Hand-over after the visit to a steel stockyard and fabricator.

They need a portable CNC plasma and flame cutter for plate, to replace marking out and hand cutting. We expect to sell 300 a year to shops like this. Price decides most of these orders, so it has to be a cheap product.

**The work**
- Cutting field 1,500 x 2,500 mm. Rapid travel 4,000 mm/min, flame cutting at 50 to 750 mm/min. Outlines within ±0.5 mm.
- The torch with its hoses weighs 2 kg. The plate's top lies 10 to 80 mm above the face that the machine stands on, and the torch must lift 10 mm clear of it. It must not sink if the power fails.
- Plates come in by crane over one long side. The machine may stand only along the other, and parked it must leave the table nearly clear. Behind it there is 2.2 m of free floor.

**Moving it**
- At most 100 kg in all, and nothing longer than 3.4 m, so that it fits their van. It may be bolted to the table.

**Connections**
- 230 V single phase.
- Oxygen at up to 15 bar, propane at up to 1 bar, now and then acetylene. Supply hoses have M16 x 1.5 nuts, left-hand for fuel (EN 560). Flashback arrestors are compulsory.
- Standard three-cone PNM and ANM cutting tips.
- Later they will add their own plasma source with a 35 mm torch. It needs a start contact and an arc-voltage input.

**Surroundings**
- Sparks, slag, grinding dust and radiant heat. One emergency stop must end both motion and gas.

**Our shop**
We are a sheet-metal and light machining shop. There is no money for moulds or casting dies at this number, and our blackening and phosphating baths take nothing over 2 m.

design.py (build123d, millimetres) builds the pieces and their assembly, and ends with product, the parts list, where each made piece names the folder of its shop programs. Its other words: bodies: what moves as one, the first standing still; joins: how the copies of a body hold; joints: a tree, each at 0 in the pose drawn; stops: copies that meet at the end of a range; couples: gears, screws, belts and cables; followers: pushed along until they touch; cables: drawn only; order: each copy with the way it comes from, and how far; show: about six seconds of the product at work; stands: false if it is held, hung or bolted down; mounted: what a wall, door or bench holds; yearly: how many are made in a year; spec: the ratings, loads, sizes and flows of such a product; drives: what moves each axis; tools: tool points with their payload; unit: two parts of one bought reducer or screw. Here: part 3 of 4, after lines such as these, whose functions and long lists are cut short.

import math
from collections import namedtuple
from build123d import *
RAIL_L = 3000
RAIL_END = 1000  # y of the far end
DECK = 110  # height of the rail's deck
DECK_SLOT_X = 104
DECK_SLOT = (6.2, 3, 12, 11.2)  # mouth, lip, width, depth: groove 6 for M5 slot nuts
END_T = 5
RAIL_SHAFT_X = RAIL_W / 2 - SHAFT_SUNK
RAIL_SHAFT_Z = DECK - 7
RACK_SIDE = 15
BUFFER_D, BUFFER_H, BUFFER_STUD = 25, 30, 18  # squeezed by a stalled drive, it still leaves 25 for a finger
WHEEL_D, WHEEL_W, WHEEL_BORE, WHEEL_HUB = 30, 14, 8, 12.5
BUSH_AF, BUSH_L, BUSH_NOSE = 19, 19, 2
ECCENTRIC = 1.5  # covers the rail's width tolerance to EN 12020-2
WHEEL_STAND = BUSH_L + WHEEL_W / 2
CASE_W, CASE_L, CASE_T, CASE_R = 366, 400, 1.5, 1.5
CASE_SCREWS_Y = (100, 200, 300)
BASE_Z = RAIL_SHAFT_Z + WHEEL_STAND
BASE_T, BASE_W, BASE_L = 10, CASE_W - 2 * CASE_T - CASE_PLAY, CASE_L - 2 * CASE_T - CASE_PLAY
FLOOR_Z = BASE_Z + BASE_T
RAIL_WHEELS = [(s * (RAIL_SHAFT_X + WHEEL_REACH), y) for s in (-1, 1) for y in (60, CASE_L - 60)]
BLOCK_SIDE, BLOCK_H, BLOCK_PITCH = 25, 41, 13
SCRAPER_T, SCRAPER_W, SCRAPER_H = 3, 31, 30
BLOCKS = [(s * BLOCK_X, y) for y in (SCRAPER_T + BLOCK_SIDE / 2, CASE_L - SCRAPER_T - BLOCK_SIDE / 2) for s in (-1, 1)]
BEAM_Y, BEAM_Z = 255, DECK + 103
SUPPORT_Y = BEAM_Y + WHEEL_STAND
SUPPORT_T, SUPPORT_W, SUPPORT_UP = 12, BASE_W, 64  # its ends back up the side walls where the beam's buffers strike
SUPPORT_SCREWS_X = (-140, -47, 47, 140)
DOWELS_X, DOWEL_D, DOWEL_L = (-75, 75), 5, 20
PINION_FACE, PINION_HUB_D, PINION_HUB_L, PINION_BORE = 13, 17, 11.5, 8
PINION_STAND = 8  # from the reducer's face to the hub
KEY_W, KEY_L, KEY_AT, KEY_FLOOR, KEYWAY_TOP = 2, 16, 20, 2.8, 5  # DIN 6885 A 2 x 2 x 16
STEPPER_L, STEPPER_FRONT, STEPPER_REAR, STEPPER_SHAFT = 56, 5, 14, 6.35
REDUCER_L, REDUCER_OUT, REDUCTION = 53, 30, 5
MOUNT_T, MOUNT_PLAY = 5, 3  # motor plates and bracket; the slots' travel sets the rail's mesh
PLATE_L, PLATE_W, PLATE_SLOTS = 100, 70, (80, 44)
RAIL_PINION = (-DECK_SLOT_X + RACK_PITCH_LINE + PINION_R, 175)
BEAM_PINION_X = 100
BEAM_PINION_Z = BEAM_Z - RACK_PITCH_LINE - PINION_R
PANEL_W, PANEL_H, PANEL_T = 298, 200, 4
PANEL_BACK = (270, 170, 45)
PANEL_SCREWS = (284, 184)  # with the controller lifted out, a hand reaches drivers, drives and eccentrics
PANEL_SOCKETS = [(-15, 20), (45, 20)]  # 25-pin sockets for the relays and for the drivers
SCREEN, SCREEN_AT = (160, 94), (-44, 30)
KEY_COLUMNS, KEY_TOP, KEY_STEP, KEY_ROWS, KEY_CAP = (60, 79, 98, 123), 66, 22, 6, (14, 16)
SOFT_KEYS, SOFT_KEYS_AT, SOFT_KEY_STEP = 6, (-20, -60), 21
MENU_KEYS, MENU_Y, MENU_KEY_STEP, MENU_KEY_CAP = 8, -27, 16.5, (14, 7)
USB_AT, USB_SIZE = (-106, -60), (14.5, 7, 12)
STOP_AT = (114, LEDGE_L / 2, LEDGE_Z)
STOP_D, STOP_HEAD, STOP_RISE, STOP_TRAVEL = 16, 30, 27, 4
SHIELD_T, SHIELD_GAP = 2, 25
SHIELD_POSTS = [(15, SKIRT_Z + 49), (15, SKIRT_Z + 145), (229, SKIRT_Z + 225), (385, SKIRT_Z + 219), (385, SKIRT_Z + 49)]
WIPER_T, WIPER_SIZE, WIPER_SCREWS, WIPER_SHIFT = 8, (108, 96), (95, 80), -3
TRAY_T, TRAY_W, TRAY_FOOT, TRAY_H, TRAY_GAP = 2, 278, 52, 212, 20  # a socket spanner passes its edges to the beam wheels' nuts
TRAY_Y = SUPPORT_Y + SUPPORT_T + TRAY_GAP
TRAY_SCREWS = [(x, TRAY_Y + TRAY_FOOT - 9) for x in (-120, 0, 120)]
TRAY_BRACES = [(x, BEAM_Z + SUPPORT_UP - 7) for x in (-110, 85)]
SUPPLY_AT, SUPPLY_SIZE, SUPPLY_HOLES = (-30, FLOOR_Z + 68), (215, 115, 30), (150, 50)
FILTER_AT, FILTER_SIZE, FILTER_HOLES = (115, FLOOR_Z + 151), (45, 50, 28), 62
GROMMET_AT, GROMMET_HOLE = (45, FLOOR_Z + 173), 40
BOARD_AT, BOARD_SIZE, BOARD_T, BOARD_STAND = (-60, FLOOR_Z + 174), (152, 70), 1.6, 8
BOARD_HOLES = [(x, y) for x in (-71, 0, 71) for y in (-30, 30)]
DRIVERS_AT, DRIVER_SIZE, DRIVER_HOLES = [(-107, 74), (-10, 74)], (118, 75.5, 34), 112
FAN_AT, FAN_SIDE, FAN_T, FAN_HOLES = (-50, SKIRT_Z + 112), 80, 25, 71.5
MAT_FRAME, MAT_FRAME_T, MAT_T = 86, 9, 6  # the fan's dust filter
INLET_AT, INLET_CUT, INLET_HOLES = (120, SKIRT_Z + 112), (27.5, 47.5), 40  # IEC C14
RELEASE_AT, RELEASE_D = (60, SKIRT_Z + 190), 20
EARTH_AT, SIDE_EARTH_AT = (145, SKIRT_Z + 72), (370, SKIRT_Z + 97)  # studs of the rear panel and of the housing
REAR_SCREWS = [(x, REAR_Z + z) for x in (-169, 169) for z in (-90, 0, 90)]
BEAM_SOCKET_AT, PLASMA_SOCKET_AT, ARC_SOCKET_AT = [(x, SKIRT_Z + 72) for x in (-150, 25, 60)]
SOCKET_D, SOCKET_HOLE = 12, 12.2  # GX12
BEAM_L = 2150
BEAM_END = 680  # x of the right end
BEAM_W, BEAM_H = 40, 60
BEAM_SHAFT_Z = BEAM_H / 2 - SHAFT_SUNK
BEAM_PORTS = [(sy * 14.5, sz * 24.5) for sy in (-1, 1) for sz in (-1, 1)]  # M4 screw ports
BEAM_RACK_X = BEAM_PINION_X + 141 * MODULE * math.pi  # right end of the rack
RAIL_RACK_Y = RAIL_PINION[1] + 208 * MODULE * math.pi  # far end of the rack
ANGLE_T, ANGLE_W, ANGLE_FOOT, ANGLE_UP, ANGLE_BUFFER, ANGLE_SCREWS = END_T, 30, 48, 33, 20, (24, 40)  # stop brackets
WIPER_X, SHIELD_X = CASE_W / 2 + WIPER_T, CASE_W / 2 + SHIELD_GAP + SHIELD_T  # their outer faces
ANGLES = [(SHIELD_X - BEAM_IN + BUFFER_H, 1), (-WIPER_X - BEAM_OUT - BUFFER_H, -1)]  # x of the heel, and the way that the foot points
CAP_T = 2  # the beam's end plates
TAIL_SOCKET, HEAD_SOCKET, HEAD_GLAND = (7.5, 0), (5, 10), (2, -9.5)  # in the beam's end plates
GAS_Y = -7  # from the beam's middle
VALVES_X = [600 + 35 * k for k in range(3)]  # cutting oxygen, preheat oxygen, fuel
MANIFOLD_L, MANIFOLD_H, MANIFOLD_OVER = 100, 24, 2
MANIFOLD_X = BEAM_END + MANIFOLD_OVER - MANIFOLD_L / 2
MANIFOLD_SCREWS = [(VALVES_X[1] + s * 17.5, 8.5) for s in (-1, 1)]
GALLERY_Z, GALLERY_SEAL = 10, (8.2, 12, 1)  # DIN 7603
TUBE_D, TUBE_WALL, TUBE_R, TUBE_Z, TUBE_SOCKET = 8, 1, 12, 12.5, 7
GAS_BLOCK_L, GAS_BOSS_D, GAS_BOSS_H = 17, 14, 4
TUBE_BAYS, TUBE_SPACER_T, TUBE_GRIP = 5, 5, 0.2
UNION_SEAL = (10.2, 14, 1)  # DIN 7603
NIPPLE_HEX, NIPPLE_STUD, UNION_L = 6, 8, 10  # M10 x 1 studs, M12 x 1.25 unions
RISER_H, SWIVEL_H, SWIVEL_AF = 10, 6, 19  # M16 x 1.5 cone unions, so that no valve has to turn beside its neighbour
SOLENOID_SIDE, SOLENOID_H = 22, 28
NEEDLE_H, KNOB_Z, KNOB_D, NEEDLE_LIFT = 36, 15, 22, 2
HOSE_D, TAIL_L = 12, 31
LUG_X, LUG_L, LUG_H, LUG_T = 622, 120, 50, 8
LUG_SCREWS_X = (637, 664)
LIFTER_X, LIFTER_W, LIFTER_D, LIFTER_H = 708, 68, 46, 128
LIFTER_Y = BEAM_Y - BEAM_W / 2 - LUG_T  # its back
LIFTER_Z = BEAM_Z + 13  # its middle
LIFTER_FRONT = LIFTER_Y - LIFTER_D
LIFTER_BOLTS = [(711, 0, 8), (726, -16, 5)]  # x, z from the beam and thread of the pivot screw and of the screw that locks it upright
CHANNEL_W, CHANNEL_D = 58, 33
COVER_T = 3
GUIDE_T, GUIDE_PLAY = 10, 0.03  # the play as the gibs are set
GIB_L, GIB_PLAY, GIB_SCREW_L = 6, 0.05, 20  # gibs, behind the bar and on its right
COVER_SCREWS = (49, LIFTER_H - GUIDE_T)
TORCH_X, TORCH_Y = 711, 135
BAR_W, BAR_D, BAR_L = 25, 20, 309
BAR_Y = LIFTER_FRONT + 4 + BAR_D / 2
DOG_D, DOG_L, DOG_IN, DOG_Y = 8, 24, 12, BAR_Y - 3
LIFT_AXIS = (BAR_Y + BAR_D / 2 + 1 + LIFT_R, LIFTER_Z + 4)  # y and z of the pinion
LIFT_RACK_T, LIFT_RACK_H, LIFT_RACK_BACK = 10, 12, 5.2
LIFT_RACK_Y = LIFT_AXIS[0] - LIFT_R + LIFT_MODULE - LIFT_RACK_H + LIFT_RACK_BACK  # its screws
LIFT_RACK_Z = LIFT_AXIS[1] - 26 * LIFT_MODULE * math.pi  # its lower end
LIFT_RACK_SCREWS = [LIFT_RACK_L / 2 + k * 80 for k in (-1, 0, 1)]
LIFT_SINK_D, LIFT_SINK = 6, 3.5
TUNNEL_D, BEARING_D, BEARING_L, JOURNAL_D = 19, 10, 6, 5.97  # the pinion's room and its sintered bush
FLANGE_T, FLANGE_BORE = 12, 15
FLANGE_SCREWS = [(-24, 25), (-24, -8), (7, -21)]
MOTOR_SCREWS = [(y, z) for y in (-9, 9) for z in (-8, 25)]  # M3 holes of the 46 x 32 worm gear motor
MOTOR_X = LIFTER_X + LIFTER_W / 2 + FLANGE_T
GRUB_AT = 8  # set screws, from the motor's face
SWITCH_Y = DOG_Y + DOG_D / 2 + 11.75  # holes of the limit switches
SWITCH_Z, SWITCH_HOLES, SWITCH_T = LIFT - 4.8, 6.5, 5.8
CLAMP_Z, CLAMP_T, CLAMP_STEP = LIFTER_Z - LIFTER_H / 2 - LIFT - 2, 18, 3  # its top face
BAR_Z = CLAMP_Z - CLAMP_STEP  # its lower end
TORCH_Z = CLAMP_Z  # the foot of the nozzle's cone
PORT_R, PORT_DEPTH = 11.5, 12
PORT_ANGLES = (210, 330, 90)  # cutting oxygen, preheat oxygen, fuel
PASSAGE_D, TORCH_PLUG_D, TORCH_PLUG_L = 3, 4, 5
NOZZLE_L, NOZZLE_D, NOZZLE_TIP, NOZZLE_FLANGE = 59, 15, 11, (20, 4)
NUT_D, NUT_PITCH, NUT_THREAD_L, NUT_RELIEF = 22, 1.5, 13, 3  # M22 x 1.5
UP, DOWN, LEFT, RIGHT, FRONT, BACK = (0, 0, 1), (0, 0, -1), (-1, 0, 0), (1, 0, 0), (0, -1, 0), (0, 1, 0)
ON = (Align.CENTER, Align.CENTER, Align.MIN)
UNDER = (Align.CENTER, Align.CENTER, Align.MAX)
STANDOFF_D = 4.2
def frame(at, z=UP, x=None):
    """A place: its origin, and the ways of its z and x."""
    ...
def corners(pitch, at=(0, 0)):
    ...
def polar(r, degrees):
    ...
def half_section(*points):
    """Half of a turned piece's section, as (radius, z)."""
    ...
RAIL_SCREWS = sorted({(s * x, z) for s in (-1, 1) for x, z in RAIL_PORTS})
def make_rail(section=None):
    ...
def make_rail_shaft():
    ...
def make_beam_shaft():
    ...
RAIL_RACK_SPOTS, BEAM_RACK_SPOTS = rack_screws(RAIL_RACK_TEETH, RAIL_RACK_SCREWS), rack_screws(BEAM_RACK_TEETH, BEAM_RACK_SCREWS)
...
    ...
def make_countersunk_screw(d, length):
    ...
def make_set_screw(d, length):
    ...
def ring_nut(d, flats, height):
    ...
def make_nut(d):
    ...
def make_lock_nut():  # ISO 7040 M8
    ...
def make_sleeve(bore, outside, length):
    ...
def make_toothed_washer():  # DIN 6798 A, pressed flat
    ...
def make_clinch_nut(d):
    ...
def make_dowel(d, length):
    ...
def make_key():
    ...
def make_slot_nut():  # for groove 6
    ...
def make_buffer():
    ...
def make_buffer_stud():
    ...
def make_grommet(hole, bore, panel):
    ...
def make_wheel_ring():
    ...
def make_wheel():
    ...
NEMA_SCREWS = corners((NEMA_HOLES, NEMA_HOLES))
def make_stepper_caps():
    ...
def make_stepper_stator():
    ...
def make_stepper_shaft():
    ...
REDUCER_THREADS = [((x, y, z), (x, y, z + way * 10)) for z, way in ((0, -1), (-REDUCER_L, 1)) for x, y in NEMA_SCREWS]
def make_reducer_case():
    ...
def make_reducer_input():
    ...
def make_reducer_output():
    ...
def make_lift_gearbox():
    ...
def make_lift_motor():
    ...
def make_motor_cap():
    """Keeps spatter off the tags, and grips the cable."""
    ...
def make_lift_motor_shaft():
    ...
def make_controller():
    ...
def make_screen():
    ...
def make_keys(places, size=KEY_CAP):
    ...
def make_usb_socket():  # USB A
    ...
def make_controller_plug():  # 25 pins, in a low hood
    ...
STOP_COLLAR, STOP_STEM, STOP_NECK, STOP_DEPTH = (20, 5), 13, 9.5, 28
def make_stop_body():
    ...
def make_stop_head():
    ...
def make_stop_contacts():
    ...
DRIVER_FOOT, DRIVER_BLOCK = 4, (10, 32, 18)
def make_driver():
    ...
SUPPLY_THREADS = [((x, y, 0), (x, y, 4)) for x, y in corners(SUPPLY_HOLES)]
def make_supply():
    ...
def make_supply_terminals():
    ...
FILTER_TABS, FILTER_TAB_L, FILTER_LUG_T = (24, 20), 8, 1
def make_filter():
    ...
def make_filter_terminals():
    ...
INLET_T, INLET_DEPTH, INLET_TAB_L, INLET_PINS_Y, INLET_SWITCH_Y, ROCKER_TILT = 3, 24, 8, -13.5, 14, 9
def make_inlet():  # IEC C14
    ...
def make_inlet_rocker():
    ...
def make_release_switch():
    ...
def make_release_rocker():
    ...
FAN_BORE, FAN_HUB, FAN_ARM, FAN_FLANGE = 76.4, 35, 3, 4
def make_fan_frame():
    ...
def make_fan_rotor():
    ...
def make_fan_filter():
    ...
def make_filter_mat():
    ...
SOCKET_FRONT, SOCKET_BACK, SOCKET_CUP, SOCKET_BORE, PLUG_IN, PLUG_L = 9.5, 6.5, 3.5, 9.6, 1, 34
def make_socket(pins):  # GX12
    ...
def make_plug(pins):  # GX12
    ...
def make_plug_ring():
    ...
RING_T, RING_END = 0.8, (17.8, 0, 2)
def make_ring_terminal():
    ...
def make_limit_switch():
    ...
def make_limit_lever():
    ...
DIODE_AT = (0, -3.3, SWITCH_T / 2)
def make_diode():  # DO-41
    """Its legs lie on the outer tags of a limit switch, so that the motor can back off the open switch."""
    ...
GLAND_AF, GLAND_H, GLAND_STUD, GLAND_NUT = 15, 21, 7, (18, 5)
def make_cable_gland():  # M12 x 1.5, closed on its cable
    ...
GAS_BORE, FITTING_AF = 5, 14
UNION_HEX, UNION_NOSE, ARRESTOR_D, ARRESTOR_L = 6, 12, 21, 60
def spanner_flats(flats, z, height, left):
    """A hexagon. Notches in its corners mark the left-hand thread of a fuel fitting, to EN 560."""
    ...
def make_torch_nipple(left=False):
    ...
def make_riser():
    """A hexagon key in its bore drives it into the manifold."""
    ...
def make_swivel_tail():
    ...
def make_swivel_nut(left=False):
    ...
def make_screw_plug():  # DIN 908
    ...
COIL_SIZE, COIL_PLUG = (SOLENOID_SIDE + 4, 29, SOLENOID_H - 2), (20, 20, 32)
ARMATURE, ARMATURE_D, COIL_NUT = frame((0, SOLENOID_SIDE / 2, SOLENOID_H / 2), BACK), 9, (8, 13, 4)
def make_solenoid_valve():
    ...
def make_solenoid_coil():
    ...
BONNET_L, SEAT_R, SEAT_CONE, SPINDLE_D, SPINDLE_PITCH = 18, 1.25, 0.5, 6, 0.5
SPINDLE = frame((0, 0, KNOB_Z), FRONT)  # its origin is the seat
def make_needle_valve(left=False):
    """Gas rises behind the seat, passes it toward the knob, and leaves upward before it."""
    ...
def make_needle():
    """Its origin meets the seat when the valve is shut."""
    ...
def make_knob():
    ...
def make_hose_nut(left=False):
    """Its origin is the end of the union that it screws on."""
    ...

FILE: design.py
def make_hose_tail():
    r, ferrule = HOSE_D / 2, HOSE_D / 2 + 1
    return turned((2, 0), (5.4, 0), (5.4, 3), (4, 3), (4, 9), (ferrule - 1, 9), (ferrule, 10), (ferrule, TAIL_L), (r, TAIL_L), (r, TAIL_L - 1), (2, TAIL_L - 1))


def make_check_valve():
    """A hose tail with a sprung poppet in its chamber, which shuts when gas flows back from the torch."""
    with BuildPart() as valve:
        add(make_hose_tail())
        revolve(half_section((0, 1.5), (3, 1.5), (3, 14), (2, 15), (0, 15)), Axis.Z, mode=Mode.SUBTRACT)
    return valve.part


def make_gas_union(left=False):
    with BuildPart() as union:
        add(spanner_flats(17, 0, UNION_HEX, left))
        Cylinder(8, UNION_HEX + UNION_NOSE, align=ON)  # M16 x 1.5
        Cylinder(5, NIPPLE_STUD + UNION_SEAL[2], align=UNDER)
        Hole(GAS_BORE / 2)
    return union.part


def make_arrestor(left=False):
    r, top = ARRESTOR_D / 2, ARRESTOR_L - UNION_NOSE
    with BuildPart() as arrestor:
        add(spanner_flats(SWIVEL_AF, 2 - UNION_NOSE, UNION_NOSE, left))
        revolve(half_section((0, 2), (r, 2), (r, top - 13), (r - 1, top - 12), (8, top - 12), (8, top), (0, top)), Axis.Z)
        Cylinder(8, UNION_NOSE, align=UNDER, mode=Mode.SUBTRACT)
        Hole(3)
    return arrestor.part


NOZZLE_BORE, NOZZLE_STEM, NOZZLE_PILOT, NOZZLE_TAPER, NOZZLE_RECESS = 12, 7, 8, 19, 1.5
JET_D, JET_L, MIXER_R, MIXER_D, MIXERS = 1.6, 10, 4.8, 1.4, 6
SPLINES, SPLINE_W, SPLINE_DEPTH, SPLINE_L = 12, 0.7, 1.2, 8


def make_nozzle():
    """The sheath. Its skirt stands beyond the core, and holds the slow propane flame."""
    (flange, t), r, taper = NOZZLE_FLANGE, NOZZLE_D / 2, NOZZLE_TAPER - NOZZLE_L
    return turned((NOZZLE_STEM / 2, -NOZZLE_L), (NOZZLE_TIP / 2, -NOZZLE_L), (r, taper), (r, -t), (flange / 2, -t), (flange / 2, -t / 2),
                  (NOZZLE_BORE / 2, -t / 2), (NOZZLE_BORE / 2, taper), (NOZZLE_STEM / 2, SPLINE_L - NOZZLE_L))


def make_nozzle_core():
    (flange, t), end = NOZZLE_FLANGE, NOZZLE_RECESS - NOZZLE_L
    floors = (MIXER_R + 1.3, MIXER_R - 1)
    cone = [p for (low, high), r in zip(CONE_GALLERIES, floors) for p in (on_cone(low), (r, low), (r, high), on_cone(high))]
    with BuildPart() as core:
        revolve(half_section((JET_D / 2, end), (NOZZLE_STEM / 2, end), (NOZZLE_STEM / 2, -NOZZLE_PILOT), (NOZZLE_BORE / 2, -NOZZLE_PILOT), (NOZZLE_BORE / 2, -t / 2), (flange / 2, -t / 2),
                             (flange / 2, 0), on_cone(0), *cone, on_cone(CONE_L), (PASSAGE_D / 2, CONE_L), (PASSAGE_D / 2, end + JET_L + 1), (JET_D / 2, end + JET_L)), Axis.Z)
        with Locations((0, 0, -NOZZLE_PILOT)):  # the preheat oxygen comes down these holes
            with PolarLocations(MIXER_R, MIXERS):
                Cylinder(MIXER_D / 2, NOZZLE_PILOT + CONE_GALLERIES[1][0], align=ON, mode=Mode.SUBTRACT)
        with PolarLocations(MIXER_R, MIXERS):  # and the fuel joins it through these
            with Locations(frame((0, 0, CROSS_LEVELS[2]), RIGHT)):
                Cylinder(0.5, 2, align=ON, mode=Mode.SUBTRACT)
        with Locations((0, 0, end)):
            with PolarLocations(NOZZLE_STEM / 2, SPLINES):
                Box(2 * SPLINE_DEPTH, SPLINE_W, 2 * SPLINE_L, align=ON, mode=Mode.SUBTRACT)
    return core.part


# ================================================================ places
FLIP = Rot(180, 0, 0)


def on(places, *spots, z=0):
    """Spots, given as (x, y), in each of the places."""
    return [place * Pos(x, y, z) for place in places for x, y in spots or [(0, 0)]]


def flipped(places):
    return [place * FLIP for place in places]


def point(place, *spot):
    return tuple((place * Pos(*spot or (0, 0, 0))).position)


def way(place, direction=UP):
    return tuple(Vector(point(place, *direction)) - place.position)


def wall(x, y=0, z=0):
    """A plate that stands across x, drawn in y and z."""
    return frame((x, y, z), RIGHT, BACK)


def rear(x, z, y=CASE_L + CASE_T):
    return frame((x, y, z), BACK, LEFT)


def on_tray(x, z, stand=TRAY_T):
    return frame((x, TRAY_Y + stand, z), BACK, RIGHT)


WORLD = [Pos()]
RAIL = frame((0, RAIL_END, 0), FRONT, RIGHT)
RAIL_ENDS = [RAIL * Rot(0, 180, 0), RAIL * Pos(0, 0, RAIL_L)]
RAIL_RACK = frame((-DECK_SLOT_X, RAIL_RACK_Y, DECK), UP, FRONT)
BEAM_RACK = frame((BEAM_RACK_X, BEAM_Y - BEAM_W / 2, BEAM_Z), FRONT, LEFT)
RACK_HOLES = on([RAIL_RACK], *RAIL_RACK_SPOTS) + on([BEAM_RACK], *BEAM_RACK_SPOTS)
RAIL_FAR, RAIL_NEAR = RAIL_END - BUFFER_H - CASE_L, RAIL_END - RAIL_L + BUFFER_H

RAIL_SEATS = [frame((x, y, BASE_Z), DOWN, BACK) for x, y in RAIL_WHEELS]
BEAM_SEATS = [frame((x, SUPPORT_Y, BEAM_Z + z), FRONT, RIGHT) for x, z in BEAM_WHEELS]
# The first wheel of each axis is fixed. The second squares the carriage to the rail, or levels the beam; the last two take up the play.
AXLES = [seat * Pos(ECCENTRIC * (k > 0), 0) for seats in (RAIL_SEATS, BEAM_SEATS) for k, seat in enumerate(seats)]
AXLE_ENDS = flipped(on(AXLES[:4], z=-BASE_T) + on(AXLES[4:], z=-SUPPORT_T))
BLOCK_PLACES = [Location((x, y, BASE_Z), 0 if y < CASE_L / 2 else 180) for x, y in BLOCKS]
SCRAPER_FACES = [place * frame((0, -BLOCK_SIDE / 2 - SCRAPER_T, -WHEEL_STAND), FRONT, RIGHT) for place in BLOCK_PLACES]
SCRAPER_PLACES = [face * (Pos(0, 0, -SCRAPER_T) if k in (1, 2) else Rot(0, 180, 0)) for k, face in enumerate(SCRAPER_FACES)]

DRIVES = [frame((*RAIL_PINION, FLOOR_Z + MOUNT_T), DOWN, LEFT), frame((BEAM_PINION_X, BRACKET_Y, BEAM_PINION_Z), BACK, UP)]
STEPPERS = on(DRIVES, z=-REDUCER_L)
MOUNT_SCREWS = on(WORLD, *PLATE_SCREWS, *BRACKET_SCREWS, z=FLOOR_Z + MOUNT_T)
MESH_PLATE = frame((BEAM_PINION_X, BRACKET_Y + MOUNT_T, BEAM_PINION_Z), FRONT, RIGHT)
MESH_SCREWS = on([MESH_PLATE], *corners(PLATE_SLOTS), z=2 * MOUNT_T)

SUPPLY, FILTER, BOARD = on_tray(*SUPPLY_AT), on_tray(*FILTER_AT), on_tray(*BOARD_AT, BOARD_STAND)
SIDES = [wall(-CASE_W / 2), wall(CASE_W / 2 - CASE_T)]
WIPERS = [wall(-WIPER_X, BEAM_Y, BEAM_Z), wall(CASE_W / 2, BEAM_Y, BEAM_Z)]
WIPER_SPOTS = [frame((s * WIPER_X, y, z), (s, 0, 0)) for s in (-1, 1) for y, z in corners(WIPER_SCREWS, WIPER_AT)]
SHIELD = wall(CASE_W / 2 + SHIELD_GAP)
STOP = Pos(STOP_AT)
REAR = frame((0, CASE_L + CASE_T, 0), FRONT, RIGHT)
INLET, RELEASE, FAN = rear(*INLET_AT), rear(*RELEASE_AT), rear(*FAN_AT, CASE_L - FAN_T)
INLET_ROCKER = INLET * Pos(0, INLET_SWITCH_Y, INLET_T - 1)
INLET_SPOTS = [(s * INLET_HOLES / 2, 0) for s in (-1, 1)]
EARTHS = [rear(*EARTH_AT), frame((CASE_W / 2, *SIDE_EARTH_AT), RIGHT, DOWN)]
EARTH_STACKS = list(zip(flipped(on(EARTHS, z=-CASE_T - TOOTHED_T)), ((-90, 0, 90), (0,))))  # each stud's washer, and the ways that its lugs point
# The earth that comes in lies on the washer, under a nut of its own.
EARTH_RINGS = [stud * Location((0, 0, k * RING_T + NUTS[5][1] * (k > 0)), angle) for stud, angles in EARTH_STACKS for k, angle in enumerate(angles)]
KEYS = [(x, KEY_TOP - KEY_STEP * row) for x in KEY_COLUMNS for row in range(KEY_ROWS)]
SOFT_KEY_SPOTS = [(SOFT_KEYS_AT[0] + (k - (SOFT_KEYS - 1) / 2) * SOFT_KEY_STEP, SOFT_KEYS_AT[1]) for k in range(SOFT_KEYS)]
MENU_KEY_SPOTS = [(SCREEN_AT[0] + (k - (MENU_KEYS - 1) / 2) * MENU_KEY_STEP, MENU_Y) for k in range(MENU_KEYS)]

BEAM = Pos(BEAM_END, BEAM_Y, BEAM_Z)
TAIL, HEAD = wall(BEAM_END - BEAM_L - CAP_T, BEAM_Y, BEAM_Z), wall(BEAM_END, BEAM_Y, BEAM_Z)
GAS_BLOCK = wall(GAS_BLOCK_X, BEAM_Y, BEAM_Z)
UNIONS = flipped(on([GAS_BLOCK], *GAS_INLETS, z=-GAS_BOSS_H - UNION_SEAL[2]))
SOCKETS = [rear(*BEAM_SOCKET_AT, CASE_L), TAIL * Pos(*TAIL_SOCKET, CAP_T) * FLIP, rear(*PLASMA_SOCKET_AT, CASE_L),
           rear(*ARC_SOCKET_AT, CASE_L), HEAD * Pos(*HEAD_SOCKET)]
SOCKET_NUTS = [socket * Pos(0, 0, t) for socket, t in zip(SOCKETS, (CASE_T, CAP_T, CASE_T, CASE_T, CAP_T))]
PLUGS = on([SOCKETS[0], SOCKETS[1], SOCKETS[4]], z=PLUG_IN)
ANGLE_PLACES = [frame((heel, BEAM_Y + BEAM_W / 2, BEAM_Z), BACK, (0, 0, s)) for heel, s in ANGLES]
BUFFERS = [*on(RAIL_ENDS, (0, BUFFER_Z)), frame((SHIELD_X, *SHIELD_BUFFER), LEFT), ANGLE_PLACES[1] * frame((0, 0, ANGLE_BUFFER), BACK)]

MANIFOLD = Pos(MANIFOLD_X, BEAM_Y, BEAM_Z + BEAM_H / 2)
GALLERY = MANIFOLD * frame((-MANIFOLD_L / 2, GAS_Y, GALLERY_Z), LEFT)
RISERS = [Pos(x, BEAM_Y + GAS_Y, BEAM_Z + BEAM_H / 2 + MANIFOLD_H) for x in VALVES_X]
SWIVELS = on(RISERS, z=RISER_H)
SOLENOIDS = on(SWIVELS, z=SWIVEL_H)
VALVES = on(SOLENOIDS, z=SOLENOID_H)
SPINDLES = [valve * SPINDLE * Pos(0, 0, NEEDLE_LIFT / 2) for valve in VALVES]  # half open

LIFTER = Pos(LIFTER_X, LIFTER_Y, LIFTER_Z)
LIFTER_SCREWS = [frame((x, LIFTER_Y + LUG_T, BEAM_Z + z), BACK) for x, z, _ in LIFTER_BOLTS]
COVER = frame((LIFTER_X, LIFTER_FRONT, LIFTER_Z), FRONT, RIGHT)
GUIDES = [Pos(LIFTER_X, LIFTER_FRONT + CHANNEL_D / 2, LIFTER_Z + (s * (LIFTER_H - GUIDE_T) - GUIDE_T) / 2) for s in (1, -1)]
PADS, GIBS = [[guide * frame(*spot) for guide in GUIDES for spot in spots] for spots in (PAD_SPOTS, GIB_SPOTS)]
GIB_NUTS = [guide * frame((out.X * LIFTER_W / 2 or at.X, out.Y * (LIFTER_D - CHANNEL_D / 2) or at.Y, at.Z), out) for guide in GUIDES for at, out in GIB_SPOTS]
LIFT_MOTOR = frame((MOTOR_X, *LIFT_AXIS), LEFT, DOWN)
FLANGE = wall(LIFTER_X + LIFTER_W / 2, *LIFT_AXIS)
LIFT_RACK = frame((TORCH_X - BAR_W / 2, LIFT_RACK_Y, LIFT_RACK_Z), LEFT, UP)
SWITCH_X = LIFTER_X + CHANNEL_W / 2
SWITCHES = [frame((SWITCH_X - SWITCH_T, SWITCH_Y, LIFTER_Z + SWITCH_Z), RIGHT, UP), frame((SWITCH_X, SWITCH_Y, LIFTER_Z - SWITCH_Z), LEFT, DOWN)]
DIODES = [switch * Pos(DIODE_AT) * Rot(0, 180 * k, 0) for k, switch in enumerate(SWITCHES)]
SWITCH_SPOTS = on([wall(SWITCH_X, LIFTER_Y, LIFTER_Z)], *SWITCH_SCREWS)
CLAMP, TORCH = Pos(TORCH_X, TORCH_Y, CLAMP_Z), Pos(TORCH_X, TORCH_Y, TORCH_Z)
TORCH_NIPPLES = on([TORCH], *[polar(PORT_R, a) for a in PORT_ANGLES], z=HEAD_TOP)
HOSE_ENDS = on(VALVES, z=NEEDLE_H + UNION_L) + on(TORCH_NIPPLES, z=NIPPLE_HEX + UNION_L)

if __name__ == "__main__":
    cap = {size: make_cap_screw(*size) for size in ((2, 14), (3, 12), (4, 10), (4, 16), (4, 20), (4, 30), (5, 12), (5, 14), (5, 16),
                                                    (6, 16), (6, 20), (8, 20), (8, 30), (8, 60))}
    button = {size: make_button_screw(*size) for size in ((3, 6), (4, 5), (4, 8), (4, 10), (4, 12), (4, 20), (5, 16), (5, 35))}
    nut = {d: make_nut(d) for d in NUTS}
    washer = {d: make_sleeve(*sizes) for d, sizes in WASHERS.items()}
    rail_shaft, beam_shaft, rail_end_plate, rack_screw = make_rail_shaft(), make_beam_shaft(), make_rail_end_plate(), make_countersunk_screw(5, 25)

    slot_nut, buffer, buffer_stud, lock_nut = make_slot_nut(), make_buffer(), make_buffer_stud(), make_lock_nut()
    wheel_bush, eccentric_bush, wheel_ring, wheel = make_wheel_bush(), make_eccentric_bush(), make_wheel_ring(), make_wheel()
    corner_block, scraper, dowel, pinion, key, grub = make_corner_block(), make_scraper(), make_dowel(DOWEL_D, DOWEL_L), make_pinion(), make_key(), make_set_screw(4, 4)
    reducer, reducer_input, reducer_output = make_reducer_case(), make_reducer_input(), make_reducer_output()
    stepper, stator, stepper_shaft, driver = make_stepper_caps(), make_stepper_stator(), make_stepper_shaft(), make_driver()
    wiper_frame, stop_bracket, lift_guide, controller_plug = make_wiper_frame(), make_stop_bracket(), make_lift_guide(), make_controller_plug()
    clinch_nut, shield_nut, standoff, toothed_washer = make_clinch_nut(4), make_clinch_nut(5), make_sleeve(3, STANDOFF_D, BOARD_STAND), make_toothed_washer()
    tray_spacer, shield_spacer, inlet_screw, ring_terminal = make_sleeve(4.3, 8, TRAY_GAP), make_sleeve(5.3, 10, SHIELD_GAP), make_countersunk_screw(3, 10), make_ring_terminal()
    beam_socket, pair_socket, beam_plug, plug_ring, panel_nut = make_socket(6), make_socket(2), make_plug(6), make_plug_ring(), ring_nut(SOCKET_D, FITTING_AF, 2)
    tube_spacer, union_seal, check_valve = make_tube_spacer(), make_sleeve(*UNION_SEAL), make_check_valve()
    guide_pad, gib, gib_screw, torch_plug = make_guide_pad(), make_gib(), make_set_screw(4, GIB_SCREW_L), make_torch_plug()
    riser, swivel_tail, swivel_nut, fuel_hose_nut = make_riser(), make_swivel_tail(), make_swivel_nut(), make_hose_nut(left=True)
    torch_nipple, solenoid, coil, coil_nut = make_torch_nipple(), make_solenoid_valve(), make_solenoid_coil(), ring_nut(*COIL_NUT)
    needle_valve, needle, knob, hose_nut, hose_tail = make_needle_valve(), make_needle(), make_knob(), make_hose_nut(), make_hose_tail()
    limit_switch, limit_lever, diode, lift_grub = make_limit_switch(), make_limit_lever(), make_diode(), make_set_screw(3, 3)

    assembly = Compound(children=[
        RAIL * make_rail(),  # Rail-1
        *[p * rail_shaft for p in on([RAIL], (-RAIL_SHAFT_X, RAIL_SHAFT_Z), (RAIL_SHAFT_X, RAIL_SHAFT_Z))],  # Rail shaft
        RAIL_RACK * make_rail_rack(),  # Rail rack-1
        *[p * rack_screw for p in on(RACK_HOLES, z=RACK_SIDE)],  # Rack screw
        *[p * slot_nut for p in on([RAIL_RACK], *RAIL_RACK_SPOTS, z=-DECK_SLOT[1])],  # Slot nut
        *[p * rail_end_plate for p in RAIL_ENDS],  # Rail end plate
        *[p * cap[6, 16] for p in on(RAIL_ENDS, *RAIL_SCREWS, z=END_T)],  # Rail end screw
        *[p * buffer for p in BUFFERS],  # Buffer
        *[p * buffer_stud for p in BUFFERS],  # Buffer stud
        *[p * nut[6] for p in on(BUFFERS[:2] + BUFFERS[3:], z=END_T)],  # Buffer nut
        BUFFERS[2] * Pos(0, 0, SHIELD_T) * ring_nut(6, NUTS[6][0], SHIELD_GAP - WIPER_T),  # Buffer post-1

        Pos(0, 0, BASE_Z) * make_base_plate(),  # Base plate-1
        frame((0, SUPPORT_Y + SUPPORT_T, BEAM_Z), FRONT) * make_beam_support(),  # Beam support-1
        *[Pos(x, SUPPORT_MID, BASE_Z) * dowel for x in DOWELS_X],  # Dowel
        *[Pos(x, SUPPORT_MID, BASE_Z) * FLIP * cap[6, 20] for x in SUPPORT_SCREWS_X],  # Support screw
        *[p * corner_block for p in BLOCK_PLACES],  # Corner block
        *[p * cap[4, 20] for p in on(WORLD, *BLOCK_SCREWS, z=FLOOR_Z)],  # Block screw
        *[p * scraper for p in SCRAPER_PLACES],  # Scraper
        *[p * button[4, 10] for p in SCRAPER_FACES],  # Scraper screw
        *[p * wheel_bush for p in RAIL_SEATS[:1] + BEAM_SEATS[:1]],  # Wheel bush
        *[p * eccentric_bush for p in RAIL_SEATS[1:] + BEAM_SEATS[1:]],  # Eccentric bush
        *[p * wheel_ring for p in on(AXLES, z=BUSH_L)],  # Wheel inner ring
        *[p * wheel for p in on(AXLES, z=BUSH_L)],  # Wheel
        *[p * cap[8, 60] for p in on(AXLES, z=BUSH_L + WHEEL_W)],  # Axle screw
        *[p * washer[8] for p in AXLE_ENDS],  # Axle washer
        *[p * lock_nut for p in on(AXLE_ENDS, z=WASHERS[8][2])],  # Axle nut

        Pos(*RAIL_PINION, FLOOR_Z) * make_motor_plate(),  # Motor plate-1
        Pos(BEAM_PINION_X, BRACKET_Y, FLOOR_Z) * make_motor_bracket(),  # Motor bracket-1
        MESH_PLATE * make_mesh_plate(),  # Mesh plate-1
        *[p * washer[5] for p in MESH_SCREWS],  # Mesh washer
        *[p * cap[5, 12] for p in on(MESH_SCREWS, z=WASHERS[5][2])],  # Mesh screw
        *[p * washer[5] for p in MOUNT_SCREWS],  # Mount washer
        *[p * cap[5, 14] for p in on(MOUNT_SCREWS, z=WASHERS[5][2])],  # Mount screw
        *[p * reducer for p in DRIVES],  # Reducer
        *[p * reducer_input for p in DRIVES],  # Reducer input
        *[p * reducer_output for p in DRIVES],  # Reducer output
        *[p * washer[5] for p in on(DRIVES, *NEMA_SCREWS, z=MOUNT_T)],  # Reducer washer
        *[p * cap[5, 14] for p in on(DRIVES, *NEMA_SCREWS, z=MOUNT_T + WASHERS[5][2])],  # Reducer screw
        *[p * frame((KEY_FLOOR, 0, KEY_AT), RIGHT, UP) * key for p in DRIVES],  # Key
        *[p * pinion for p in on(DRIVES, z=PINION_STAND)],  # Pinion
        *[p * frame((-PINION_BORE / 2 - 4, 0, PINION_STAND + PINION_HUB_L / 2), LEFT) * grub for p in DRIVES],  # Pinion set screw
        *[p * stepper for p in STEPPERS],  # Stepper
        *[p * stator for p in STEPPERS],  # Stepper stator
        *[p * stepper_shaft for p in STEPPERS],  # Stepper shaft
        *[p * cap[5, 12] for p in flipped(on(STEPPERS, *NEMA_SCREWS, z=-STEPPER_FRONT))],  # Stepper screw

        *[p * driver for p in on(WORLD, *DRIVERS_AT, z=FLOOR_Z)],  # Stepper driver
        *[p * button[4, 12] for p in on(WORLD, *DRIVER_SCREWS, z=FLOOR_Z + DRIVER_FOOT)],  # Driver screw
        Pos() * make_tray(),  # Tray-1
        *[p * cap[4, 10] for p in on(WORLD, *TRAY_SCREWS, z=FLOOR_Z + TRAY_T)],  # Tray screw
        *[on_tray(x, z, -TRAY_GAP) * tray_spacer for x, z in TRAY_BRACES],  # Tray spacer
        *[on_tray(x, z) * cap[4, 30] for x, z in TRAY_BRACES],  # Brace screw
        on_tray(*GROMMET_AT) * make_grommet(GROMMET_HOLE, 32, TRAY_T),  # Tray grommet-1
        SUPPLY * make_supply(),  # Power supply-1
        SUPPLY * make_supply_terminals(),  # Supply terminals-1
        *[p * button[4, 5] for p in flipped(on([SUPPLY], *corners(SUPPLY_HOLES), z=-TRAY_T))],  # Supply screw
        FILTER * make_filter(),  # Mains filter-1
        FILTER * make_filter_terminals(),  # Filter terminals-1
        *[on_tray(x, z, TRAY_T + FILTER_LUG_T) * button[4, 10] for x, z in FILTER_SCREWS],  # Filter screw
        *[on_tray(x, z, 0) * FLIP * nut[4] for x, z in FILTER_SCREWS],  # Filter nut
        *[p * standoff for p in on([BOARD], *BOARD_HOLES, z=-BOARD_STAND)],  # Standoff
        BOARD * make_relay_board(),  # Relay board-1
        *[p * button[3, 6] for p in on([BOARD], *BOARD_HOLES, z=BOARD_T)],  # Board screw

        Pos() * make_housing(),  # Housing-1
        SIDES[0] * make_left_side(),  # Left side-1
        SIDES[1] * make_right_side(),  # Right side-1
        *[frame((s * CASE_W / 2, y, BUFFER_Z), (s, 0, 0)) * button[4, 10] for s in (-1, 1) for y in CASE_SCREWS_Y],  # Housing screw
        REAR * make_rear_panel(),  # Rear panel-1
        *[p * clinch_nut for p in on([REAR], *REAR_SCREWS, z=2 * CASE_T)],  # Rear nut
        *[p * button[4, 8] for p in flipped(on([REAR], *REAR_SCREWS))],  # Rear screw
        *[p * wiper_frame for p in WIPERS],  # Wiper frame
        *[p * clinch_nut for p in flipped(on(WIPER_SPOTS, z=-WIPER_T - CASE_T))],  # Wiper nut
        *[p * button[4, 12] for p in WIPER_SPOTS],  # Wiper screw
        SHIELD * make_heat_shield(),  # Heat shield-1
        *[p * shield_nut for p in flipped(on(SIDES[1:], *SHIELD_POSTS))],  # Shield nut
        *[p * shield_spacer for p in on([SHIELD], *SHIELD_POSTS, z=-SHIELD_GAP)],  # Shield spacer
        *[p * button[5, 35] for p in on([SHIELD], *SHIELD_POSTS, z=SHIELD_T)],  # Shield screw

        PANEL * make_controller(),  # Controller-1
        PANEL * Pos(*SCREEN_AT, PANEL_T - 2) * make_screen(),  # Screen-1
        PANEL * Pos(0, 0, PANEL_T) * make_keys(KEYS[:-KEY_ROWS]),  # Keypad-1
        PANEL * Pos(0, 0, PANEL_T) * make_keys(KEYS[-KEY_ROWS:]),  # Command keys-1
        PANEL * Pos(0, 0, PANEL_T) * make_keys(SOFT_KEY_SPOTS),  # Function keys-1
        PANEL * Pos(0, 0, PANEL_T) * make_keys(MENU_KEY_SPOTS, MENU_KEY_CAP),  # Menu keys-1
        PANEL * Pos(*USB_AT, PANEL_T) * make_usb_socket(),  # USB socket-1
        *[p * controller_plug for p in on([PANEL], *PANEL_SOCKETS, z=-PANEL_BACK[2] - 6)],  # Controller plug
        *[p * clinch_nut for p in flipped(on([PANEL], *corners(PANEL_SCREWS), z=-CASE_T))],  # Controller nut
        *[p * button[4, 10] for p in on([PANEL], *corners(PANEL_SCREWS), z=PANEL_T)],  # Controller screw
        STOP * make_stop_body(),  # Stop button-1
        STOP * make_stop_head(),  # Stop button head-1
        STOP * Pos(0, 0, -CASE_T) * FLIP * make_sleeve(STOP_D, STOP_COLLAR[0], 4),  # Stop button nut-1
        STOP * make_stop_contacts(),  # Stop button contacts-1
        INLET * make_inlet(),  # Mains inlet-1
        INLET_ROCKER * Rot(0, -ROCKER_TILT, 0) * make_inlet_rocker(),  # Mains rocker-1
        *[p * inlet_screw for p in on([INLET], *INLET_SPOTS, z=INLET_T)],  # Inlet screw
        *[p * nut[3] for p in flipped(on([INLET], *INLET_SPOTS, z=-CASE_T))],  # Inlet nut
        RELEASE * make_release_switch(),  # Release switch-1
        RELEASE * Rot(ROCKER_TILT, 0, 0) * make_release_rocker(),  # Release rocker-1
        FAN * make_fan_frame(),  # Fan-1
        FAN * make_fan_rotor(),  # Fan rotor-1
        rear(*FAN_AT) * make_fan_filter(),  # Fan filter-1
        rear(*FAN_AT) * make_filter_mat(),  # Filter mat-1
        *[p * button[4, 20] for p in on([FAN], *corners((FAN_HOLES, FAN_HOLES)), z=FAN_T + CASE_T + MAT_FRAME_T)],  # Fan screw
        *[p * nut[4] for p in flipped(on([FAN], *corners((FAN_HOLES, FAN_HOLES)), z=FAN_T - FAN_FLANGE))],  # Fan nut
        *[p * button[5, 16] for p in EARTHS],  # Earth stud
        *[p * toothed_washer for p in on(EARTHS, z=-CASE_T - TOOTHED_T)],  # Earth washer
        *[stud * Pos(0, 0, z) * nut[5] for stud, angles in EARTH_STACKS for z in (RING_T, NUTS[5][1] + len(angles) * RING_T)],  # Earth nut
        *[p * ring_terminal for p in EARTH_RINGS],  # Earth terminal
        *[p * beam_socket for p in SOCKETS[:2]],  # Beam socket
        SOCKETS[2] * make_socket(4),  # Plasma socket-1
        *[p * pair_socket for p in SOCKETS[3:]],  # Two-pin socket
        *[p * panel_nut for p in SOCKET_NUTS],  # Socket nut
        *[p * beam_plug for p in PLUGS[:2]],  # Beam plug
        *[p * plug_ring for p in PLUGS[:2]],  # Beam plug ring
        PLUGS[2] * make_plug(2),  # Lifter plug-1
        PLUGS[2] * plug_ring,  # Lifter plug ring-1

        BEAM * make_beam(),  # Beam-1
        *[p * beam_shaft for p in on([TAIL], (0, -BEAM_SHAFT_Z), (0, BEAM_SHAFT_Z), z=CAP_T)],  # Beam shaft
        BEAM_RACK * make_beam_rack(),  # Beam rack-1
        TAIL * make_inlet_plate(),  # Inlet plate-1
        HEAD * make_head_plate(),  # Head plate-1
        *[p * button[4, 12] for p in flipped(on([TAIL], *BEAM_PORTS)) + on([HEAD], *BEAM_PORTS, z=CAP_T)],  # Beam end screw
        HEAD * Pos(*HEAD_GLAND, CAP_T) * make_cable_gland(),  # Cable gland-1
        HEAD * Pos(*HEAD_GLAND) * FLIP * ring_nut(SOCKET_D, *GLAND_NUT),  # Gland nut-1
        *[p * stop_bracket for p in ANGLE_PLACES],  # Stop bracket
        *[p * cap[5, 12] for p in on(ANGLE_PLACES, *[(0, y) for y in ANGLE_SCREWS], z=ANGLE_T)],  # Stop screw
        GAS_BLOCK * make_inlet_block(),  # Inlet block-1
        UNIONS[0] * Pos(0, 0, -UNION_SEAL[2]) * union_seal,  # Union seal-1
        UNIONS[1] * Pos(0, 0, -UNION_SEAL[2]) * union_seal,  # Fuel union seal-1
        UNIONS[0] * make_gas_union(),  # Gas union-1
        UNIONS[1] * make_gas_union(left=True),  # Fuel union-1
        UNIONS[0] * Pos(0, 0, UNION_HEX + UNION_NOSE) * make_arrestor(),  # Flashback arrestor-1
        UNIONS[1] * Pos(0, 0, UNION_HEX + UNION_NOSE) * make_arrestor(left=True),  # Fuel flashback arrestor-1
        *[wall(BEAM_END - k * BAY_L, BEAM_Y, BEAM_Z) * tube_spacer for k in range(1, TUBE_BAYS)],  # Tube spacer
        Pos(TUBE_START, BEAM_Y + GAS_Y, BEAM_Z + TUBE_Z) * make_oxygen_tube(),  # Oxygen tube-1
        Pos(TUBE_START, BEAM_Y + GAS_Y, BEAM_Z - TUBE_Z) * make_fuel_tube(),  # Fuel tube-1
        MANIFOLD * make_manifold(),  # Manifold-1
        GALLERY * make_sleeve(*GALLERY_SEAL),  # Gallery seal-1
        GALLERY * Pos(0, 0, GALLERY_SEAL[2]) * make_screw_plug(),  # Gallery plug-1
        *[Pos(x, BEAM_Y + y, BEAM_Z + BEAM_H / 2 + MANIFOLD_H) * cap[4, 30] for x, y in MANIFOLD_SCREWS],  # Manifold screw
        *[p * riser for p in RISERS[:2]],  # Riser nipple
        RISERS[2] * riser,  # Fuel riser nipple-1
        *[p * swivel_tail for p in SWIVELS],  # Swivel tail
        *[p * swivel_nut for p in SWIVELS[:2]],  # Swivel nut
        SWIVELS[2] * make_swivel_nut(left=True),  # Fuel swivel nut-1
        *[p * solenoid for p in SOLENOIDS],  # Solenoid valve
        *[p * coil for p in SOLENOIDS],  # Solenoid coil
        *[p * ARMATURE * Pos(0, 0, COIL_SIZE[1]) * coil_nut for p in SOLENOIDS],  # Coil nut
        *[p * needle_valve for p in VALVES[:2]],  # Needle valve
        VALVES[2] * make_needle_valve(left=True),  # Fuel needle valve-1
        *[p * needle for p in SPINDLES[:2]],  # Needle
        SPINDLES[2] * needle,  # Fuel needle-1
        *[p * knob for p in SPINDLES[:2]],  # Oxygen knob
        SPINDLES[2] * knob,  # Fuel knob-1
        *[p * hose_nut for p in HOSE_ENDS[:2]],  # Hose nut
        *[p * hose_tail for p in HOSE_ENDS[:2]],  # Hose tail
        HOSE_ENDS[2] * fuel_hose_nut,  # Fuel hose nut-1
        HOSE_ENDS[2] * hose_tail,  # Fuel hose tail-1

        Pos(LUG_X, BEAM_Y - BEAM_W / 2, BEAM_Z) * make_head_lug(),  # Head lug-1
        *[frame((x, LIFTER_Y, BEAM_Z), FRONT) * cap[6, 16] for x in LUG_SCREWS_X],  # Lug screw
        LIFTER * make_lifter_body(),  # Lifter body-1
        LIFTER_SCREWS[0] * cap[8, 20],  # Lifter pivot screw-1
        LIFTER_SCREWS[1] * cap[5, 16],  # Lifter lock screw-1
        COVER * make_lifter_cover(),  # Lifter cover-1
        *[p * cap[4, 10] for p in on([COVER], *corners(COVER_SCREWS), z=COVER_T)],  # Cover screw
        *[p * lift_guide for p in GUIDES],  # Lift guide
        *[p * cap[4, 20] for p in flipped(on([COVER], *corners(COVER_SCREWS), z=-LIFTER_D))],  # Guide screw
        *[p * guide_pad for p in PADS],  # Guide pad
        *[p * gib for p in GIBS],  # Gib
        *[p * gib_screw for p in on(GIBS, z=GIB_L + GIB_SCREW_L)],  # Gib screw
        *[p * nut[4] for p in GIB_NUTS],  # Gib nut
        wall(LIFTER_X - LIFTER_W / 2, *LIFT_AXIS) * make_sleeve(MOTOR_SHAFT_D, BEARING_D, BEARING_L),  # Pinion bush-1
        *[p * limit_switch for p in SWITCHES],  # Limit switch
        *[p * limit_lever for p in SWITCHES],  # Limit lever
        *[p * diode for p in DIODES],  # Limit diode
        *[p * cap[2, 14] for p in on(SWITCH_SPOTS, z=LIFTER_WALL)],  # Switch screw
        *[p * nut[2] for p in flipped(on(SWITCH_SPOTS, z=-SWITCH_T))],  # Switch nut
        FLANGE * make_motor_flange(),  # Motor flange-1
        *[p * cap[4, 16] for p in on([FLANGE], *FLANGE_SCREWS, z=FLANGE_T)],  # Flange screw
        *[p * cap[3, 12] for p in flipped(on([FLANGE], *MOTOR_SCREWS, z=4))],  # Gearbox screw
        LIFT_MOTOR * make_lift_gearbox(),  # Lift gearbox-1
        LIFT_MOTOR * make_lift_motor(),  # Lift motor-1
        LIFT_MOTOR * make_motor_cap(),  # Motor cap-1
        LIFT_MOTOR * make_lift_motor_shaft(),  # Lift motor shaft-1
        LIFT_MOTOR * make_lift_pinion(),  # Lift pinion-1
        *[LIFT_MOTOR * Rot(0, 0, a) * frame((r + 3, 0, GRUB_AT), RIGHT) * lift_grub for a, r in ((0, MOTOR_SHAFT_D / 2 - 0.5), (-90, MOTOR_SHAFT_D / 2))],  # Lift set screw
        Pos(TORCH_X, BAR_Y, BAR_Z) * make_lift_bar(),  # Lift bar-1
        wall(TORCH_X + BAR_W / 2 - DOG_IN, DOG_Y, LIFTER_Z) * make_dowel(DOG_D, DOG_L),  # Limit dog-1
        LIFT_RACK * make_lift_rack(),  # Lift rack-1
        *[p * cap[3, 12] for p in on([LIFT_RACK], *[(x, 0) for x in LIFT_RACK_SCREWS], z=LIFT_RACK_T - LIFT_SINK)],  # Lift rack screw

        CLAMP * make_torch_clamp(),  # Torch clamp-1
        CLAMP * Pos(0, CLAMP_REACH, -CLAMP_T) * FLIP * cap[8, 30],  # Clamp bolt-1
        CLAMP * wall(CLAMP_EAR_W / 2, CLAMP_SCREW_Y, -CLAMP_T / 2) * cap[6, 20],  # Pinch screw-1
        CLAMP * make_insulating_sleeve(),  # Insulating sleeve-1
        TORCH * make_torch_body(),  # Torch body-1
        *[TORCH * frame(at, along) * Pos(0, 0, 0.3) * torch_plug for at, along in CROSS_HOLES],  # Torch plug
        *[p * torch_nipple for p in TORCH_NIPPLES[:2]],  # Torch nipple
        TORCH_NIPPLES[2] * make_torch_nipple(left=True),  # Fuel torch nipple-1
        *[p * check_valve for p in HOSE_ENDS[3:5]],  # Check valve
        *[p * hose_nut for p in HOSE_ENDS[3:5]],  # Check valve nut
        HOSE_ENDS[5] * check_valve,  # Fuel check valve-1
        HOSE_ENDS[5] * fuel_hose_nut,  # Fuel check valve nut-1
        TORCH * make_nozzle(),  # Nozzle-1
        TORCH * make_nozzle_core(),  # Nozzle core-1
        TORCH * Pos(0, 0, NUT_TOP - NUT_L) * make_nozzle_nut(),  # Nozzle nut-1
    ])


# ================================================================ product
def copies(piece, last, first=1):
    return [f"{piece}-{n}" for n in range(first, last + 1)]


def each(n, *pieces):
    return [f"{piece}-{n}" for piece in pieces]


def made(name, material, finish, **more):
    return {name: {"folder": name.lower().replace(" ", "_"), "material": material, "finish": finish, **more}}


def standard(size, *names, **more):
    return {name: {"bought": size, **more} for name in names}


def bought(name, sold_as, material, finish, grams, *threads, **more):
    return {name: {"bought": sold_as, "material": material, "finish": finish, "grams": grams, **({"threads": list(threads)} if threads else {}), **more}}


def thread(male, d, pitch, start, end, **more):
    start, end = [p if isinstance(p, tuple) else (0, 0, p) for p in (start, end)]
    return {"male": male, "d": d, "pitch": pitch, "from": start, "to": end, **more}


def put(names, side=None, travel=60, **more):
    names = [names] if isinstance(names, str) else names
    return {"put": names, **({"from": side, "travel": travel} if side else {}), **more}


def group(name, *steps):
    return {"group": name, "steps": list(steps)}


def members(steps):
    """All the copies that these steps put in."""
    return [name for step in steps for name in (members(step["steps"]) if "group" in step else step["put"]) if name[0] != "@"]


def opposite(direction):
    return tuple(-v for v in direction)


ALUMINIUM, EXTRUSION, STEEL, SHEET, BRASS, ACETAL = "aluminium 6061-T6", "aluminium 6063-T6", "mild steel S235", "steel DC01", "brass C360", "acetal (POM)"
YELLOW, BLACK = "#f0d21e paint", "black paint"
WHEEL_UNIT = "V-groove guide wheel 30 x 14, bore 8, on a sealed double-row ball bearing"
REDUCER_UNIT = "planetary reducer 5:1 for NEMA 23, 6 N m, clamping input 6.35, keyed shaft 8"
STEPPER_UNIT = "NEMA stepper motor 23, 56 x 56, D shaft 6.35, 1.2 N m"
LIFT_UNIT = "self-locking worm gear motor 24 V, 30 rpm, 0.5 N m at 0.15 A, 15 W stalled, D shaft 6"
CONTROLLER_UNIT = "CNC cutting controller 24 V 20 W, 7-inch screen, USB, two axes, with its plugs"
STOP_UNIT = "latching emergency stop, red mushroom 30, for a 16 mm hole, 2 NC, 240 V 1.5 A"
INLET_UNIT = "IEC appliance inlet with switch and fuse, C14, 10 A, screwed"
RELEASE_UNIT = "snap-in rocker switch for a 20 mm hole, on-off, 6 A"
SUPPLY_UNIT = "switching power supply 230 V to 24 V 8.8 A, 200 W, in a vented case with screw terminals"
FILTER_UNIT = "mains filter 250 V 6 A, earthed through its case"
FAN_UNIT = "axial fan 80 x 80 x 25, 24 V, 64 m3/h"
MAT_UNIT = "dust guard 80 x 80 for an air intake, with washable open-cell filter mat"
BUFFER_UNIT = "rubber stop buffer with stud 25 x 30, M6 x 18, 70 Shore A, 600 N"

SWITCH_UNIT = "subminiature microswitch with lever, roller, 13 x 6, 3 A"
SOLENOID_UNIT = "gas solenoid valve 2/2, normally closed, 24 V DC 5 W, 15 bar, M10 x 1, cleaned for oxygen"
NEEDLE_UNIT = "brass needle valve with packing gland and knob, 15 bar, M10 x 1 to M12 x 1.25"
FUEL_NEEDLE_UNIT = NEEDLE_UNIT + " left-hand"
GLAND_UNIT = "nylon screw gland with locknut, M12 x 1.5, closed on a 4 mm cable"
HOSE_UNIT = "hose end for 6 mm welding hose, crimped ferrule and union nut M12 x 1.25"
CHECK_UNIT = "hose check valve (non-return) EN ISO 5175-2 for 6 mm welding hose, crimped ferrule and union nut M12 x 1.25"
FUEL_HOSE_UNIT, FUEL_CHECK_UNIT = HOSE_UNIT + " left-hand", CHECK_UNIT + " left-hand"
NOZZLE_UNIT = "two-piece propane cutting nozzle PNM 1/16, three-cone seat, nozzle-mix"
SOCKET_THREAD, RING_THREAD = thread(True, SOCKET_D, 1, 0, SOCKET_FRONT), thread(False, SOCKET_D, 1, 3.5, 10)
STUD_THREAD = thread(True, 10, 1, 0, -NIPPLE_STUD)
UNION_STUD = thread(True, 10, 1, 0, -NIPPLE_STUD - UNION_SEAL[2])
BONNET_THREAD = thread(False, SPINDLE_D, SPINDLE_PITCH, point(SPINDLE, 0, 0, 5), point(SPINDLE, 0, 0, BONNET_L))
NEEDLE_THREAD = thread(True, SPINDLE_D, SPINDLE_PITCH, 6, BONNET_L)

PIECES = {
    **made("Rail", EXTRUSION, "aluminium", set=True), **made("Beam", EXTRUSION, "aluminium", set=True),
    **made("Rail shaft", "hardened shaft steel", "ground steel"), **made("Beam shaft", "hardened shaft steel", "ground steel"),
    **made("Rail rack", "steel C45", BLACK),  # painted, because it is too long for the blackening bath
    **made("Beam rack", "steel C45", "blackened steel"), **made("Lift rack", "steel C45", "blackened steel"),
    **made("Pinion", "case-hardening steel 16MnCr5", "steel"), **made("Lift pinion", "steel C45", "blackened steel"),
    **made("Rail end plate", STEEL, BLACK), **made("Inlet plate", STEEL, "zinc steel"), **made("Head plate", STEEL, "zinc steel"),
    **made("Stop bracket", STEEL, "zinc steel"), **made("Motor plate", STEEL, "zinc steel"), **made("Motor bracket", STEEL, "zinc steel"), **made("Mesh plate", STEEL, "zinc steel"),
    **made("Base plate", ALUMINIUM, "aluminium"), **made("Beam support", ALUMINIUM, "aluminium"), **made("Corner block", ALUMINIUM, "black anodised aluminium"),
    **made("Scraper", ACETAL, "black plastic"), **made("Wiper frame", ACETAL, "black plastic"), **made("Tube spacer", ACETAL, "black plastic"),
    **made("Lift guide", ALUMINIUM, "black anodised aluminium"), **made("Guide pad", ACETAL, "black plastic"), **made("Gib", ACETAL, "black plastic"),
    **made("Wheel bush", "free-cutting steel 11SMnPb30", "blackened steel"), **made("Eccentric bush", "free-cutting steel 11SMnPb30", "blackened steel"),
    **made("Housing", SHEET, YELLOW), **made("Left side", SHEET, YELLOW), **made("Right side", SHEET, YELLOW), **made("Rear panel", SHEET, YELLOW),
    **made("Heat shield", SHEET, "#332c26 paint"),
    **made("Tray", "aluminium 5052-H32", "aluminium"), **made("Relay board", "FR4", "green plastic"),
    **made("Oxygen tube", "copper", "copper"), **made("Fuel tube", "stainless steel 304", "stainless steel"), **made("Manifold", BRASS, "brass"), **made("Inlet block", BRASS, "brass"),
    **made("Head lug", ALUMINIUM, "aluminium"), **made("Lifter body", ALUMINIUM, "aluminium"), **made("Lifter cover", "aluminium 5052-H32", "aluminium"),
    **made("Motor flange", ALUMINIUM, "black anodised aluminium"), **made("Lift bar", ALUMINIUM, "aluminium"), **made("Torch clamp", ALUMINIUM, "aluminium"),
    **made("Insulating sleeve", "phenolic laminate", "#8a5a2b plastic"), **made("Torch plug", BRASS, "brass"),
    **made("Torch body", BRASS, "brass", threads=[thread(False, NUT_D, NUT_PITCH, BARREL_END, THREAD_END)]),
    **made("Nozzle nut", BRASS, "brass", threads=[thread(True, NUT_D, NUT_PITCH, NUT_L - NUT_THREAD_L, NUT_L)]),

    # Screws and set screws without a lock nut go in with thread locker, which is not drawn
    **standard("ISO4762 M2x14", "Switch screw"), **standard("ISO4762 M3x12", "Gearbox screw", "Lift rack screw"), **standard("ISO4762 M4x10", "Tray screw"),
    **standard("ISO4762 M4x16", "Flange screw"), **standard("ISO4762 M4x20", "Block screw", "Guide screw"), **standard("ISO4762 M4x30", "Brace screw", "Manifold screw"),
    **standard("ISO4762 M4x10", "Cover screw", finish="blackened steel"), **standard("ISO4762 M5x12", "Stepper screw", "Stop screw", "Mesh screw"),
    **standard("ISO4762 M5x14", "Mount screw", "Reducer screw"), **standard("ISO4762 M5x16", "Lifter lock screw", finish="blackened steel"),
    **standard("ISO4762 M6x16", "Lug screw", finish="blackened steel"), **standard("ISO4762 M6x16", "Rail end screw"),
    **standard("ISO4762 M6x20", "Support screw", "Pinch screw"), **standard("ISO4762 M8x20", "Lifter pivot screw"),
    **standard("ISO4762 M8x30", "Clamp bolt"), **standard("ISO4762 M8x60", "Axle screw"),
    **standard("ISO7380 M3x6", "Board screw"), **standard("ISO7380 M4x5", "Supply screw"), **standard("ISO7380 M4x10", "Scraper screw", "Filter screw", "Housing screw"),
    **standard("ISO7380 M4x12", "Driver screw", "Wiper screw", "Beam end screw"), **standard("ISO7380 M4x20", "Fan screw"),
    **standard("ISO7380 M5x16", "Earth stud"), **standard("ISO7380 M5x35", "Shield screw"), **standard("ISO10642 M3x10", "Inlet screw"),
    **standard("ISO7380 M4x8", "Rear screw"), **standard("ISO7380 M4x10", "Controller screw", finish="blackened steel"),
    **standard("ISO10642 M5x25", "Rack screw", finish="blackened steel"),
    **standard("ISO4026 M3x3", "Lift set screw"), **standard("ISO4026 M4x4", "Pinion set screw"), **standard("ISO4026 M4x20", "Gib screw"),
    **standard("ISO4032 M2", "Switch nut"), **standard("ISO4032 M3", "Inlet nut"), **standard("ISO4032 M4", "Filter nut", "Fan nut", "Gib nut"),
    **standard("ISO4032 M5", "Earth nut"), **standard("ISO4032 M6", "Buffer nut"), **standard("ISO7040 M8", "Axle nut"),
    **standard("ISO7089 M5", "Mount washer", "Reducer washer", "Mesh washer"),
    **standard("ISO2338 5x20", "Dowel"), **standard("ISO2338 8x24", "Limit dog"),
    **standard("CLINCH M4", "Wiper nut", "Controller nut", "Rear nut"), **standard("CLINCH M5", "Shield nut"), **standard("STANDOFF M3x8", "Standoff"),

    **bought("Slot nut", "T-slot nut for profile, slot 6, M5, drop-in with ball, steel", "mild steel", "zinc steel", 6.4, thread(False, 5, 0.8, 0.9, -5)),
    **bought("Axle washer", "large washer ISO7093 M8, 24 x 2, zinc steel", "steel", "zinc steel", 6.2),
    **bought("Buffer", BUFFER_UNIT, "rubber", "black rubber", 15), **bought("Buffer stud", BUFFER_UNIT, "steel", "zinc steel", 8.5, thread(True, 6, 1, 0, BUFFER_STUD)),
    **bought("Buffer post", "hexagon standoff M6 x 17, tapped through, 10 across flats, steel", "steel", "zinc steel", 8.3, thread(False, 6, 1, 0, SHIELD_GAP - WIPER_T)),
    **bought("Wheel inner ring", WHEEL_UNIT, "bearing steel 100Cr6", "ground steel", 13), **bought("Wheel", WHEEL_UNIT, "bearing steel 100Cr6", "ground steel", 38),
    **bought("Reducer", REDUCER_UNIT, "aluminium and steel", "aluminium", 640, *[thread(False, 5, 0.8, *ends) for ends in REDUCER_THREADS]),
    **bought("Reducer input", REDUCER_UNIT, "steel", "steel", 23), **bought("Reducer output", REDUCER_UNIT, "steel", "ground steel", 42),
    **bought("Key", "parallel key DIN6885 A 2 x 2 x 16, steel C45", "steel C45", "bright steel", 0.5),
    **bought("Stepper", STEPPER_UNIT, "die-cast aluminium", "aluminium", 106), **bought("Stepper stator", STEPPER_UNIT, "laminated steel", BLACK, 588),
    **bought("Stepper shaft", STEPPER_UNIT, "stainless steel 303", "ground steel", 6),
    **bought("Stepper driver", "microstepping driver 20 to 50 V, 4.2 A, with plug-in terminals", "aluminium", BLACK, 230),
    **bought("Tray spacer", "aluminium round spacer M4 x 20, plain, outside 8", "aluminium", "aluminium", 1.9),
    **bought("Shield spacer", "aluminium round spacer M5 x 25, plain, outside 10", "aluminium", "aluminium", 3.8),
    **bought("Tray grommet", "rubber grommet for a 40 mm hole, 40 x 32, 2 mm panel", "rubber", "black rubber", 6.9, flexible=True),
    **bought("Cable gland", GLAND_UNIT, "pa6", "black plastic", 3.9, thread(True, SOCKET_D, 1.5, 0, -GLAND_STUD)),
    **bought("Gland nut", GLAND_UNIT, "pa6", "black plastic", 1, thread(False, SOCKET_D, 1.5, 0, GLAND_NUT[1])),
    **bought("Power supply", SUPPLY_UNIT, "aluminium", "aluminium", 625, *[thread(False, 4, 0.7, *ends) for ends in SUPPLY_THREADS]),
    **bought("Supply terminals", SUPPLY_UNIT, "pbt", "black plastic", 35),
    **bought("Mains filter", FILTER_UNIT, "tinned steel", "tin", 110), **bought("Filter terminals", FILTER_UNIT, "pa6", "black plastic", 1.5),
    **bought("Controller", CONTROLLER_UNIT, "steel", "#26261f paint", 1900),
    **bought("Screen", CONTROLLER_UNIT, "glass", "#55585a plastic", 120), **bought("Keypad", CONTROLLER_UNIT, "silicone", "#f2ece0 plastic", 7),
